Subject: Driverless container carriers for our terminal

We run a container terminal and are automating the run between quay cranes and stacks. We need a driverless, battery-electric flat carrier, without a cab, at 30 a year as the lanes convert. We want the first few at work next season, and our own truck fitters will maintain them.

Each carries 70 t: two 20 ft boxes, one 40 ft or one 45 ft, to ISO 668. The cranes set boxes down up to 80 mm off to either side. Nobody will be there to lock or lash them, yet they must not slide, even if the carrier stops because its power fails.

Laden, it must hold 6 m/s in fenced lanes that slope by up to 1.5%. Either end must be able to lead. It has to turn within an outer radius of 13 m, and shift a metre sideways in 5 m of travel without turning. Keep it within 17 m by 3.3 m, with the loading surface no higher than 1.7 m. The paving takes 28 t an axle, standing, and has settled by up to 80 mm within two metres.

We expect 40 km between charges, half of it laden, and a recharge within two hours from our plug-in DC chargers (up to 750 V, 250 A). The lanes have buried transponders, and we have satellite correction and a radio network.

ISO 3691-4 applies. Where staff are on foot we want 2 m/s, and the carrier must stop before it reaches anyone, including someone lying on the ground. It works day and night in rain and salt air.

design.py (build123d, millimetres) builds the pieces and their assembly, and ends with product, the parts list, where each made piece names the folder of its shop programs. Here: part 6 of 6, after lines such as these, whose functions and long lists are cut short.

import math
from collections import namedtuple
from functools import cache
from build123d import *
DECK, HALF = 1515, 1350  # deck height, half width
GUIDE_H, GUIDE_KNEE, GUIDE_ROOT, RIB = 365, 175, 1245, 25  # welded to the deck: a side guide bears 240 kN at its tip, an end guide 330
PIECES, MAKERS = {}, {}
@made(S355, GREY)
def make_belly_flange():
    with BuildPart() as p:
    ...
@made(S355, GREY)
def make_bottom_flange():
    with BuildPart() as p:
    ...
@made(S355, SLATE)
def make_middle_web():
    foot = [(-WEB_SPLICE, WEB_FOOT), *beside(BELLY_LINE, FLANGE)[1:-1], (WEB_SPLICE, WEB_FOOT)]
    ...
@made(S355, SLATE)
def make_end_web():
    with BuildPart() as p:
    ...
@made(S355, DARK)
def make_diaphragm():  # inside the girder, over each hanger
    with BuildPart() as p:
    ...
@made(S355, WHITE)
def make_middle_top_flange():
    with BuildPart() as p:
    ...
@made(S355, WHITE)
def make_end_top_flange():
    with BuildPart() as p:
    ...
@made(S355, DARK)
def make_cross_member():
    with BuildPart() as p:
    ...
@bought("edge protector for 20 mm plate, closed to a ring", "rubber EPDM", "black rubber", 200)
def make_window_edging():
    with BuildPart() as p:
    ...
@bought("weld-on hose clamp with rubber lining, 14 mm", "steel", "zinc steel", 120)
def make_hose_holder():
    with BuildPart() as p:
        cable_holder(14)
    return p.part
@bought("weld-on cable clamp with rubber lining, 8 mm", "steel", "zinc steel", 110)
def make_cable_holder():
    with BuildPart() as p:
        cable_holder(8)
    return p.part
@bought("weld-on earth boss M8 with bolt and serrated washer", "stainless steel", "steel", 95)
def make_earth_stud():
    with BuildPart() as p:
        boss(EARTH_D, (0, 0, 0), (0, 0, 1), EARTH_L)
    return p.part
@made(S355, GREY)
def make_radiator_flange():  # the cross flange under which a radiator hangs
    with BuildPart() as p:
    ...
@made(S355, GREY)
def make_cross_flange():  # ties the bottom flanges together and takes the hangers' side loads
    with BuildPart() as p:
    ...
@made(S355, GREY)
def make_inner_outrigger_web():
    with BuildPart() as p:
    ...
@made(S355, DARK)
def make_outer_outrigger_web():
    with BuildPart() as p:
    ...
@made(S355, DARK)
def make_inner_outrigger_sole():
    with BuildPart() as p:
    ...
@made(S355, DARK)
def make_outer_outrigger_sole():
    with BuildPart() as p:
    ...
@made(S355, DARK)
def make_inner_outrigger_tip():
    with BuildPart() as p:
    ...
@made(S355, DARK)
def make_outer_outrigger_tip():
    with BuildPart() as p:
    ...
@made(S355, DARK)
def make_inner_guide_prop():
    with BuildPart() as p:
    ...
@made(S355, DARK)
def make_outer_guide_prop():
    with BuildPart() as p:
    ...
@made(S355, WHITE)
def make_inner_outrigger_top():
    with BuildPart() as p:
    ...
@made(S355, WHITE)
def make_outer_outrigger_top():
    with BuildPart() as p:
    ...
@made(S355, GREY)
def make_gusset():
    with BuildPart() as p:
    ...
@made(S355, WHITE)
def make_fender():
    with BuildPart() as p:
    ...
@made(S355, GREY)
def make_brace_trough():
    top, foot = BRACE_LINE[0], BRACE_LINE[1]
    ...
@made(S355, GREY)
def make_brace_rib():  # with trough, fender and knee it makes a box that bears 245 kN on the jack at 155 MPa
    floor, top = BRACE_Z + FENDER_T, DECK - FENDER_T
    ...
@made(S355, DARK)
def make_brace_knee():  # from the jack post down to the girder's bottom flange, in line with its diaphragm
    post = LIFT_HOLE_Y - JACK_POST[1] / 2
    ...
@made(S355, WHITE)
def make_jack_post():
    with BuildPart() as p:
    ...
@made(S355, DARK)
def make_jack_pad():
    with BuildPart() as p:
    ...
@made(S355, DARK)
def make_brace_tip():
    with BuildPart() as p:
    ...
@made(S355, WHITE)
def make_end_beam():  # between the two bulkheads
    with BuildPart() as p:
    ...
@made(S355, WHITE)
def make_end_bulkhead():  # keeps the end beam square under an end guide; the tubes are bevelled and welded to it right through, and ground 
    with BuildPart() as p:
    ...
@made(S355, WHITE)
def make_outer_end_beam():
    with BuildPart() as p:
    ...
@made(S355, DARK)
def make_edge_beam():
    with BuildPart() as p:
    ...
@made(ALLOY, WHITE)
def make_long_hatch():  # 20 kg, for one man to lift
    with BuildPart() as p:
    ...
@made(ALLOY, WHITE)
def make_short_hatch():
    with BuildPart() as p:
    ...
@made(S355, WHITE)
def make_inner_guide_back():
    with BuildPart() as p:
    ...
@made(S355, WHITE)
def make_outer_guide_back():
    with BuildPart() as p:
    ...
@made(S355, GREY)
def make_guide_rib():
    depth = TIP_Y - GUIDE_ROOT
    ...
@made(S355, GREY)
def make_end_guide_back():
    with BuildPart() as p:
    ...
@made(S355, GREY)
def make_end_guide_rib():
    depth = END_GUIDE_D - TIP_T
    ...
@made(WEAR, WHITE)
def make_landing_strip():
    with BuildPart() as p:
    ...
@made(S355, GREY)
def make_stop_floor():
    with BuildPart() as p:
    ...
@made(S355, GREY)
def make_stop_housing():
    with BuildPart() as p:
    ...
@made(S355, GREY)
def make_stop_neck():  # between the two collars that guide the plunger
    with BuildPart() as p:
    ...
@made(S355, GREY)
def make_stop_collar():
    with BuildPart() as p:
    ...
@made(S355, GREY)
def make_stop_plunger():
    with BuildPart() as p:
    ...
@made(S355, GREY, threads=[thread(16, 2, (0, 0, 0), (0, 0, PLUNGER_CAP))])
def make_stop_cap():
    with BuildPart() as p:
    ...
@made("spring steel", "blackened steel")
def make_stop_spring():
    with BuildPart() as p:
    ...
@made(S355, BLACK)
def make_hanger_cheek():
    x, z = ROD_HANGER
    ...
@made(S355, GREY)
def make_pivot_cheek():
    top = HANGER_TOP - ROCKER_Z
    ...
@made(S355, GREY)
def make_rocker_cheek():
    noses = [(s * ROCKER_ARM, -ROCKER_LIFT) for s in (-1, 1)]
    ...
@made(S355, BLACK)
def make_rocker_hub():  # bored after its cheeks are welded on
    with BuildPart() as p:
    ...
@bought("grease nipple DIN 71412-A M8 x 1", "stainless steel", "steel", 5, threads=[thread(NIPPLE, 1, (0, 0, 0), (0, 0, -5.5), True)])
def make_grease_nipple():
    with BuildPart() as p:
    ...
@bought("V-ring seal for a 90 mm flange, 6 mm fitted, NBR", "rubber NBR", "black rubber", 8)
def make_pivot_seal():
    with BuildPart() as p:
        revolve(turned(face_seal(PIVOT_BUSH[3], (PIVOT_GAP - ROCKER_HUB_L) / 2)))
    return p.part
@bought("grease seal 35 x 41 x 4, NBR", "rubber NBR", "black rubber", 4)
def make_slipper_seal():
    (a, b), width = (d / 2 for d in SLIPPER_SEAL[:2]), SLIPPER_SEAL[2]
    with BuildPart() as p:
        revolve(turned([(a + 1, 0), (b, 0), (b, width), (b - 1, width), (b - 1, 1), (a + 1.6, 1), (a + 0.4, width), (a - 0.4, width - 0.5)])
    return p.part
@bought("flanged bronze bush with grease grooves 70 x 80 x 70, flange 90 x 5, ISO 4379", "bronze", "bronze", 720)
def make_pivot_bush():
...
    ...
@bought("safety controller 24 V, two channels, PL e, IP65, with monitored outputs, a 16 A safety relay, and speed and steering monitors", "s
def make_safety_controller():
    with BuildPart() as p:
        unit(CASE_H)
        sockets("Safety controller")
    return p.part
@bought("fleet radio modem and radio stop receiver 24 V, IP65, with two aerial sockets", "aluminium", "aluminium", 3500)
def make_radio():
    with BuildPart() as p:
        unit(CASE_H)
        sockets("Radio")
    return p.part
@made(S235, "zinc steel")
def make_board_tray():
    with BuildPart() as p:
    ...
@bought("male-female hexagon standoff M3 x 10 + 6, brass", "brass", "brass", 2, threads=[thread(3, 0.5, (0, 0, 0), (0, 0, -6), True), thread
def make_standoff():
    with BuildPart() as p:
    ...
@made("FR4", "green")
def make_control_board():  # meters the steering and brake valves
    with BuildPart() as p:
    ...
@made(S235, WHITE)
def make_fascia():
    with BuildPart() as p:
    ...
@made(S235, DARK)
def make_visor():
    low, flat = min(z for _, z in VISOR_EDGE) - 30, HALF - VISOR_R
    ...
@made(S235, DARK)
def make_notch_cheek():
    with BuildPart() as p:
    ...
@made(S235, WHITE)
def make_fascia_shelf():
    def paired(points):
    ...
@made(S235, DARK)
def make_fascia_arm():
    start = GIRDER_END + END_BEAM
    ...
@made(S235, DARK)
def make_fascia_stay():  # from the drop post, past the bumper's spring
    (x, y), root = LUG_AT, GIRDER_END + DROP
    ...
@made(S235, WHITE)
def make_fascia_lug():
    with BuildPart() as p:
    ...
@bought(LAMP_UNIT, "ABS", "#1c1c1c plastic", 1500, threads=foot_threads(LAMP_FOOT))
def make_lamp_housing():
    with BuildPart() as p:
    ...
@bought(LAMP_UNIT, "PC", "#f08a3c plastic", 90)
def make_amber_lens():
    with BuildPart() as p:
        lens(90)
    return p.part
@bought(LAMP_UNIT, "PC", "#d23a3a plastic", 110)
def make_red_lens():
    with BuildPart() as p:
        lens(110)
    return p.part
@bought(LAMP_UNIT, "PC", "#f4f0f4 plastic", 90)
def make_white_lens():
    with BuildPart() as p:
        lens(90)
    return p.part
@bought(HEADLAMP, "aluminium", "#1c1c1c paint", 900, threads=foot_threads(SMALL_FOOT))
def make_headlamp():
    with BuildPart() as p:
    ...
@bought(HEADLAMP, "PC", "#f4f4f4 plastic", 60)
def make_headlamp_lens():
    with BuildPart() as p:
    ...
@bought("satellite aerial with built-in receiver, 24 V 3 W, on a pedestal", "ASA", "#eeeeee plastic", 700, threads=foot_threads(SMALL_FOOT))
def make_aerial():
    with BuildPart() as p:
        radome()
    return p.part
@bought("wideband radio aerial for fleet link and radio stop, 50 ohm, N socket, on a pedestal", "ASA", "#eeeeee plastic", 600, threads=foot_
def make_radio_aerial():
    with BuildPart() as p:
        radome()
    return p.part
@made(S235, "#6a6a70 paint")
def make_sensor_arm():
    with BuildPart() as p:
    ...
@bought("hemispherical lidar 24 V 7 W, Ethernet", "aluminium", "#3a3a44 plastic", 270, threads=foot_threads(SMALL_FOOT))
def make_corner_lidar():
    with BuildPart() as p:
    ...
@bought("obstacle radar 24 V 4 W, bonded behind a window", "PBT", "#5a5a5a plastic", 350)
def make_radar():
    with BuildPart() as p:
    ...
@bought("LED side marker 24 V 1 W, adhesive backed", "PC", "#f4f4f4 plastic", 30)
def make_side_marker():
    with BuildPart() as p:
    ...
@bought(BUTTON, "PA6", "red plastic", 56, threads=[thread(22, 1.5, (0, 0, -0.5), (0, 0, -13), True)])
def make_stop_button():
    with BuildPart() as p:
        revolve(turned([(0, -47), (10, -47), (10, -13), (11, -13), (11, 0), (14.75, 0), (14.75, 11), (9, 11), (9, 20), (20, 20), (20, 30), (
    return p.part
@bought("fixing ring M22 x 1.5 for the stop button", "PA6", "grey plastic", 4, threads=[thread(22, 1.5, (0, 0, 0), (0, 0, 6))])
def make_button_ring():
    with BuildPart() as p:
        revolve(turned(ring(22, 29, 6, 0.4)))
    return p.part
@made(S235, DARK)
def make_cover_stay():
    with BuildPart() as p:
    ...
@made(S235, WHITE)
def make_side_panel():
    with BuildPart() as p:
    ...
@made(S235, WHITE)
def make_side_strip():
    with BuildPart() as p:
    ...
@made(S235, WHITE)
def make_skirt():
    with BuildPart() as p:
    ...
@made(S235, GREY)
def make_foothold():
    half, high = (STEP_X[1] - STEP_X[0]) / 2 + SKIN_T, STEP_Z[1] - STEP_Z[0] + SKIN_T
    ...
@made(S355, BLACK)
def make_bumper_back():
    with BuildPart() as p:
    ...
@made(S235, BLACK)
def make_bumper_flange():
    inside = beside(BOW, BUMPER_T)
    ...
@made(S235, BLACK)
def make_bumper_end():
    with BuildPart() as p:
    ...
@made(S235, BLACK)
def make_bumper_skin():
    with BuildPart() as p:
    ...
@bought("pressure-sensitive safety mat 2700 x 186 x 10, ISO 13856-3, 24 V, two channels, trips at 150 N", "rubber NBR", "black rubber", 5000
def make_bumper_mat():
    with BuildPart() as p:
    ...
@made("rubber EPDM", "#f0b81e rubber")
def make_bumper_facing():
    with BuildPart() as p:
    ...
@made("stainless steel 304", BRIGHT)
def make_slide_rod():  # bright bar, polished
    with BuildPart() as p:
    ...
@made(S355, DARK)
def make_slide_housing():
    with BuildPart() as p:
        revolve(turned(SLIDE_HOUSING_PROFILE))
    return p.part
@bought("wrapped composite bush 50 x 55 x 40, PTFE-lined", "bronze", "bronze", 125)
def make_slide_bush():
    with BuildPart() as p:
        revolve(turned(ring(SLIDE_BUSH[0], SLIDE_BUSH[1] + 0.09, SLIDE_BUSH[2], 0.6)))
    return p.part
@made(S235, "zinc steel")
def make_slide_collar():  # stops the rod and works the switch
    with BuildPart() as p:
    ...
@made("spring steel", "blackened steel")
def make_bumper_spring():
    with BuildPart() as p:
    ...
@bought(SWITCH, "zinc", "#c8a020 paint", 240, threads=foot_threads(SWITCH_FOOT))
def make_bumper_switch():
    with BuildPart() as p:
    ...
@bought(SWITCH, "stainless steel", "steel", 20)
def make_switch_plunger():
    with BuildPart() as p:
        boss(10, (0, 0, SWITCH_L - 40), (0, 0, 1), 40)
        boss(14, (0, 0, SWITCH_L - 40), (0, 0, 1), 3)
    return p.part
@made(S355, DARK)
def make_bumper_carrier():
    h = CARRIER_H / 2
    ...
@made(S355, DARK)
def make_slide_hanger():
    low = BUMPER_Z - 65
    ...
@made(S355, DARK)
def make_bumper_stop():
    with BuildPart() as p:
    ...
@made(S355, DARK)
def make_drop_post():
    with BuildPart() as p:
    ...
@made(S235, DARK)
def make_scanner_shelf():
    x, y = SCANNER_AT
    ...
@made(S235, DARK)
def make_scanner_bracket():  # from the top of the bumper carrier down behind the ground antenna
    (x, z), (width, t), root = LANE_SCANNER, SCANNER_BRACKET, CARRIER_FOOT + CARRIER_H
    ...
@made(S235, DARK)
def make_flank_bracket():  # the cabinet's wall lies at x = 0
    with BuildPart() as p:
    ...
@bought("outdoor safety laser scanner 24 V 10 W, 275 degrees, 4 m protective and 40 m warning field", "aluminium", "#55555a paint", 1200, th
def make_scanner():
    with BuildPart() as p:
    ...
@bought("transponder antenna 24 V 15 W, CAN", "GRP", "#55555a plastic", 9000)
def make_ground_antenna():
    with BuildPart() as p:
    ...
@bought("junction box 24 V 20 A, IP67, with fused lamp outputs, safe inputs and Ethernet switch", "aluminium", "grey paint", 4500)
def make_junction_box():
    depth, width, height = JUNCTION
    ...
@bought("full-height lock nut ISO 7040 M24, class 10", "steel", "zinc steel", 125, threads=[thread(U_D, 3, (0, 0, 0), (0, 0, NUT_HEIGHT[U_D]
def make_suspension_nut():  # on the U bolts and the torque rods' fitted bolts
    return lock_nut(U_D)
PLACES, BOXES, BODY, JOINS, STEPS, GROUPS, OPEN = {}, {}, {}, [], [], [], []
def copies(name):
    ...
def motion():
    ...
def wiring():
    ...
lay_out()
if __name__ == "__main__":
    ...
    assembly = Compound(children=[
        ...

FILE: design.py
        *copies("Slide hanger"),  # Slide hanger
        *copies("Slide housing"),  # Slide housing
        *copies("Bumper stop"),  # Bumper stop
        *copies("Fascia stay"),  # Fascia stay
        *copies("Scanner shelf"),  # Scanner shelf
        *copies("Scanner bracket"),  # Scanner bracket
        *copies("Inlet bracket"),  # Inlet bracket
        *copies("Cabinet bracket"),  # Cabinet bracket
        *copies("Stop floor"),  # Stop floor
        *copies("Stop housing"),  # Stop housing
        *copies("Stop collar"),  # Stop collar
        *copies("Stop neck"),  # Stop neck
        *copies("Hose holder"),  # Hose holder
        *copies("Cable holder"),  # Cable holder
        *copies("Earth stud"),  # Earth stud
        *copies("Window edging"),  # Window edging
        *copies("Rocker hub"),  # Rocker hub
        *copies("Rocker cheek"),  # Rocker cheek
        *copies("Pivot bush"),  # Pivot bush
        *copies("Pivot seal"),  # Pivot seal
        *copies("Grease nipple"),  # Grease nipple
        *copies("Rocker pin"),  # Rocker pin
        *copies("Bolt M10x25"),  # Bolt M10x25
        *copies("Axle tube"),  # Axle tube
        *copies("Banjo sole"),  # Banjo sole
        *copies("Banjo face"),  # Banjo face
        *copies("Banjo baffle"),  # Banjo baffle
        *copies("Banjo strap"),  # Banjo strap
        *copies("Axle end plate"),  # Axle end plate
        *copies("Axle ear"),  # Axle ear
        *copies("Ram bracket"),  # Ram bracket
        *copies("Rod lug"),  # Rod lug
        *copies("Seat rib"),  # Seat rib
        *copies("Spring seat"),  # Spring seat
        *copies("Kingpin bush"),  # Kingpin bush
        *copies("Kingpin seal"),  # Kingpin seal
        *copies("Kingpin cap"),  # Kingpin cap
        *copies("Shaft bearing"),  # Shaft bearing
        *copies("Shaft seal"),  # Shaft seal
        *copies("Axle cap"),  # Axle cap
        *copies("Oil plug"),  # Oil plug
        *copies("Breather"),  # Breather
        *copies("Gear carrier"),  # Gear carrier
        *copies("Crown wheel"),  # Crown wheel
        *copies("Pinion"),  # Pinion
        *copies("Side gear"),  # Side gear
        *copies("Bolt M12x35"),  # Bolt M12x35
        *copies("Motor stator"),  # Motor stator
        *copies("Motor rotor"),  # Motor rotor
        *copies("Bolt M16x45"),  # Bolt M16x45
        *copies("Speed encoder"),  # Speed encoder
        *copies("Screw M6x16"),  # Screw M6x16
        *copies("Banjo cover"),  # Banjo cover
        *copies("Bolt M12x20"),  # Bolt M12x20
        *copies("Knuckle plate"),  # Knuckle plate
        *copies("Knuckle ear"),  # Knuckle ear
        *copies("Steering arm"),  # Steering arm
        *copies("Driven steering arm"),  # Driven steering arm
        *copies("Kingpin shim"),  # Kingpin shim
        *copies("Kingpin"),  # Kingpin
        *copies("Sensor magnet"),  # Sensor magnet
        *copies("Sensor bracket"),  # Sensor bracket
        *copies("Angle sensor"),  # Angle sensor
        *copies("Screw M6x12"),  # Screw M6x12
        *copies("Screw M8x16"),  # Screw M8x16
        *copies("Half shaft"),  # Half shaft
        *copies("Joint boot"),  # Joint boot
        *copies("Sun shaft"),  # Sun shaft
        *copies("Ring gear"),  # Ring gear
        *copies("Sun bearing"),  # Sun bearing
        *copies("Sun seal"),  # Sun seal
        *copies("Planet carrier"),  # Planet carrier
        *copies("Spindle cap"),  # Spindle cap
        *copies("Spindle"),  # Spindle
        *copies("Bolt M16x55"),  # Bolt M16x55
        *copies("Brake"),  # Brake
        *copies("Bolt M20x40"),  # Bolt M20x40
        *copies("Hub"),  # Hub
        *copies("Bearing cup"),  # Bearing cup
        *copies("Bearing cone"),  # Bearing cone
        *copies("Hub seal"),  # Hub seal
        *copies("Brake drum"),  # Brake drum
        *copies("Wheel stud"),  # Wheel stud
        *copies("Keyed washer"),  # Keyed washer
        *copies("Spindle nut"),  # Spindle nut
        *copies("Output shaft"),  # Output shaft
        *copies("Hub cap"),  # Hub cap
        *copies("Bolt M16x40"),  # Bolt M16x40
        *copies("Ram barrel"),  # Ram barrel
        *copies("Ram rod"),  # Ram rod
        *copies("Tie rod"),  # Tie rod
        *copies("Ball stud"),  # Ball stud
        *copies("Stud nut"),  # Stud nut
        *copies("Long tie rod"),  # Long tie rod
        *copies("Leaf spring"),  # Leaf spring
        *copies("Saddle"),  # Saddle
        *copies("U bolt"),  # U bolt
        *copies("Clamp plate"),  # Clamp plate
        *copies("Suspension nut"),  # Suspension nut
        *copies("Slipper"),  # Slipper
        *copies("Slipper bush"),  # Slipper bush
        *copies("Slipper seal"),  # Slipper seal
        *copies("Slipper pin"),  # Slipper pin
        *copies("Bolt M8x25"),  # Bolt M8x25
        *copies("Torque rod"),  # Torque rod
        *copies("Long fitted bolt"),  # Long fitted bolt
        *copies("Short fitted bolt"),  # Short fitted bolt
        *copies("Washer M24"),  # Washer M24
        *copies("Cabinet shell"),  # Cabinet shell
        *copies("Vented shell"),  # Vented shell
        *copies("Clinch nut M6"),  # Clinch nut M6
        *copies("Cabinet floor"),  # Cabinet floor
        *copies("Cabinet rail"),  # Cabinet rail
        *copies("Chiller duct"),  # Chiller duct
        *copies("Door frame"),  # Door frame
        *copies("Hinge pin"),  # Hinge pin
        *copies("Flank bracket"),  # Flank bracket
        *copies("Scanner"),  # Scanner
        *copies("Stop button"),  # Stop button
        *copies("Button ring"),  # Button ring
        *copies("Duct seal"),  # Duct seal
        *copies("Cap screw M6x10"),  # Cap screw M6x10
        *copies("Cabinet grommet"),  # Cabinet grommet
        *copies("Inverter"),  # Inverter
        *copies("Bolt M10x20"),  # Bolt M10x20
        *copies("Distribution unit"),  # Distribution unit
        *copies("Converter"),  # Converter
        *copies("Buffer battery"),  # Buffer battery
        *copies("Navigation computer"),  # Navigation computer
        *copies("Board tray"),  # Board tray
        *copies("Battery isolator"),  # Battery isolator
        *copies("Chiller"),  # Chiller
        *copies("Safety controller"),  # Safety controller
        *copies("Radio"),  # Radio
        *copies("Power unit"),  # Power unit
        *copies("Valve block"),  # Valve block
        *copies("Accumulator"),  # Accumulator
        *copies("Brake limiter"),  # Brake limiter
        *copies("Bolt M8x50"),  # Bolt M8x50
        *copies("Standoff"),  # Standoff
        *copies("Control board"),  # Control board
        *copies("Screw M3x6"),  # Screw M3x6
        *copies("Cabinet door"),  # Cabinet door
        *copies("Vented door"),  # Vented door
        *copies("Hinge socket"),  # Hinge socket
        *copies("Door seal"),  # Door seal
        *copies("Door lock"),  # Door lock
        *copies("Cranked tongue"),  # Cranked tongue
        *copies("Screw M5x8"),  # Screw M5x8
        *copies("Cabinet lid"),  # Cabinet lid
        *copies("Lid seal"),  # Lid seal
        *copies("Lid latch"),  # Lid latch
        *copies("Box floor"),  # Box floor
        *copies("Bearer"),  # Bearer
        *copies("Box wall"),  # Box wall
        *copies("Door post"),  # Door post
        *copies("Door header"),  # Door header
        *copies("Rail ledge"),  # Rail ledge
        *copies("Battery rail"),  # Battery rail
        *copies("Centring pin"),  # Centring pin

        *copies("Left box door"),  # Left box door
        *copies("Straight tongue"),  # Straight tongue
        *copies("Middle box door"),  # Middle box door
        *copies("Right box door"),  # Right box door
        *copies("Coolant coupling"),  # Coolant coupling
        *copies("Disconnect unit"),  # Disconnect unit
        *copies("Battery module"),  # Battery module
        *copies("Box roof"),  # Box roof
        *copies("Roof seal"),  # Roof seal
        *copies("Box lid"),  # Box lid
        *copies("Lid rib"),  # Lid rib
        *copies("Box seal"),  # Box seal
        *copies("Box vent"),  # Box vent
        *copies("Bolt M20x45"),  # Bolt M20x45
        *copies("Charging inlet"),  # Charging inlet
        *copies("Rim"),  # Rim
        *copies("Tyre"),  # Tyre
        *copies("Wheel nut"),  # Wheel nut
        *copies("Slide bush"),  # Slide bush
        *copies("Bumper switch"),  # Bumper switch
        *copies("Switch plunger"),  # Switch plunger
        *copies("Screw M6x30"),  # Screw M6x30
        *copies("Screw M6x20"),  # Screw M6x20
        *copies("Radiator"),  # Radiator
        *copies("Junction box"),  # Junction box
        *copies("Bolt M8x16"),  # Bolt M8x16
        *copies("Ground antenna"),  # Ground antenna
        *copies("Bumper back"),  # Bumper back
        *copies("Slide rod"),  # Slide rod
        *copies("Bumper flange"),  # Bumper flange
        *copies("Bumper end"),  # Bumper end
        *copies("Bumper skin"),  # Bumper skin
        *copies("Bumper grommet"),  # Bumper grommet
        *copies("Bumper mat"),  # Bumper mat
        *copies("Bumper facing"),  # Bumper facing
        *copies("Bumper spring"),  # Bumper spring
        *copies("Slide collar"),  # Slide collar
        *copies("Bolt M16x30"),  # Bolt M16x30
        *copies("Fascia"),  # Fascia
        *copies("Notch cheek"),  # Notch cheek
        *copies("Fascia lug"),  # Fascia lug
        *copies("Visor"),  # Visor
        *copies("Fascia shelf"),  # Fascia shelf
        *copies("Lamp housing"),  # Lamp housing
        *copies("White lens"),  # White lens
        *copies("Red lens"),  # Red lens
        *copies("Amber lens"),  # Amber lens
        *copies("Headlamp"),  # Headlamp
        *copies("Headlamp lens"),  # Headlamp lens
        *copies("Aerial"),  # Aerial
        *copies("Radio aerial"),  # Radio aerial
        *copies("Sensor arm"),  # Sensor arm
        *copies("Corner lidar"),  # Corner lidar
        *copies("Lock nut M6"),  # Lock nut M6
        *copies("Lead grommet"),  # Lead grommet
        *copies("Radar"),  # Radar
        *copies("Side marker"),  # Side marker
        *copies("Bolt M10x30"),  # Bolt M10x30
        *copies("Skirt"),  # Skirt
        *copies("Foothold"),  # Foothold
        *copies("Bolt M8x12"),  # Bolt M8x12
        *copies("Stop spring"),  # Stop spring
        *copies("Stop plunger"),  # Stop plunger
        *copies("Stop cap"),  # Stop cap
        *copies("Stem M16x445"),  # Stem M16x445
        *copies("Nut M16"),  # Nut M16
        *copies("Lock nut M16"),  # Lock nut M16
        *copies("Landing strip"),  # Landing strip
        *copies("Countersunk screw M12x30"),  # Countersunk screw M12x30
        *copies("Long hatch"),  # Long hatch
        *copies("Short hatch"),  # Short hatch
        *copies("Screw M8x20"),  # Screw M8x20
    ])
    product = {
        "name": "Four-axle battery-electric container carrier (AGV), 70 t",
        "yearly": 30,
        "pieces": PIECES,
        "bodies": {body: [c for c, b in BODY.items() if b == body] for body in dict.fromkeys(BODY.values())},
        "joins": JOINS,
        **motion(),
        # 614 V: six modules in series, 282 kWh; 240 mm2 through the disconnect unit (630 A fuse) to the distribution unit: 490 A at rated power, 830 A for 30 s at peak.
        #   Behind its main contactors and fuses, 2 x 70 mm2 to each inverter (250 A, 480 peak) and 2 x 10 mm2 to the power unit (36 A) and the chiller (4 A).
        #   Ahead of them, on a fuse of its own, 2 x 10 mm2 to the converter (5 A), so that a latched stop leaves the 24 V rail fed.
        #   Behind its charge contactors, 2 x 70 mm2 to the inlet (250 A), which is dead until the pilot lead reports a locked plug; that also bars driving.
        # Each inverter feeds its traction motor by 3 x 70 mm2 and reads its resolver and thermistors by a lead of their own.
        #   The rail floats; motors, cabinets and battery box are bonded to the frame by 16 mm2, and the inlet's protective earth by 35 mm2.
        # Coolant: each radiator serves its end's inverter and motor in series, and one of them the oil cooler; the chiller serves the modules alone.
        # 24 V, 125 A: converter and buffer battery, fused to the control board (15 A), computer (5 A), safety controller (5 A), radio, distribution unit with BMS master (5 A),
        #   the two junction boxes (20 A) and the two radiators (23 A). The isolator parts the buffer battery from the rail, and its auxiliary contact stops the converter, so that
        #   the battery's own contactors drop too. It opens by itself at 23 V, which leaves the charge to start with.
        # The control board meters eight steering solenoids (1.2 A) and two brake valves (1 A); their rail runs through the safety controller's relay. Its CAN bus reaches the computer,
        #   one channel of each angle sensor, valve block, power unit, chiller, inverters, distribution unit and BMS master, which limits driving, regeneration and charging.
        # Each junction box serves its end: lamp clusters, headlamps, markers, satellite aerial, lidars, radars, three scanners, ground antenna, stop buttons, bumper mat and switches.
        #   The radio has a coax to an aerial at each end.
        # The eight stop buttons, bumper mats and switches, ten scanners and the radio stop reach the safety controller on two channels; those on the cabinets have leads of their own.
        #   It reads each motor's safety encoder and each angle sensor's second channel, and trips if an axle is 2 degrees off the computer's demand or off the board's channel
        #   for 0.1 s, or if speed and angles give over 0.1 g across. It watches a metered stop at 1.5 m/s2, which a container bears without sliding.
        #   At rest, on such a trip, or if that ramp is missed, it cuts its two-channel outputs, each read back: the inverters' torque, the main contactors, the coils' rail, and
        #   the shut-off valves. The lock valves then hold the steering, and the brakes' springs apply through the brake limiter, at 1.5 m/s2 again.
        # Its duty is in a fenced terminal, at up to 6 m/s. Where people may be, the six low scanners' fields close all round it, and it is held to 2 m/s: 1.9 m to stop,
        #   with 2.8 m of field before the bumper. There it crabs, or steers over 10 degrees, at 0.3 m/s only.
        # 16 MPa: power unit, accumulator, valve block; two hoses to each steering cylinder and one to each brake.
        "cables": wiring(),
        "spec": {"size": [15200, 2925, DECK + GUIDE_H], "grams": 30000000, "volts": 614, "watts": 247500},
        "order": GROUPS + [step for _, step in STEPS],
    }
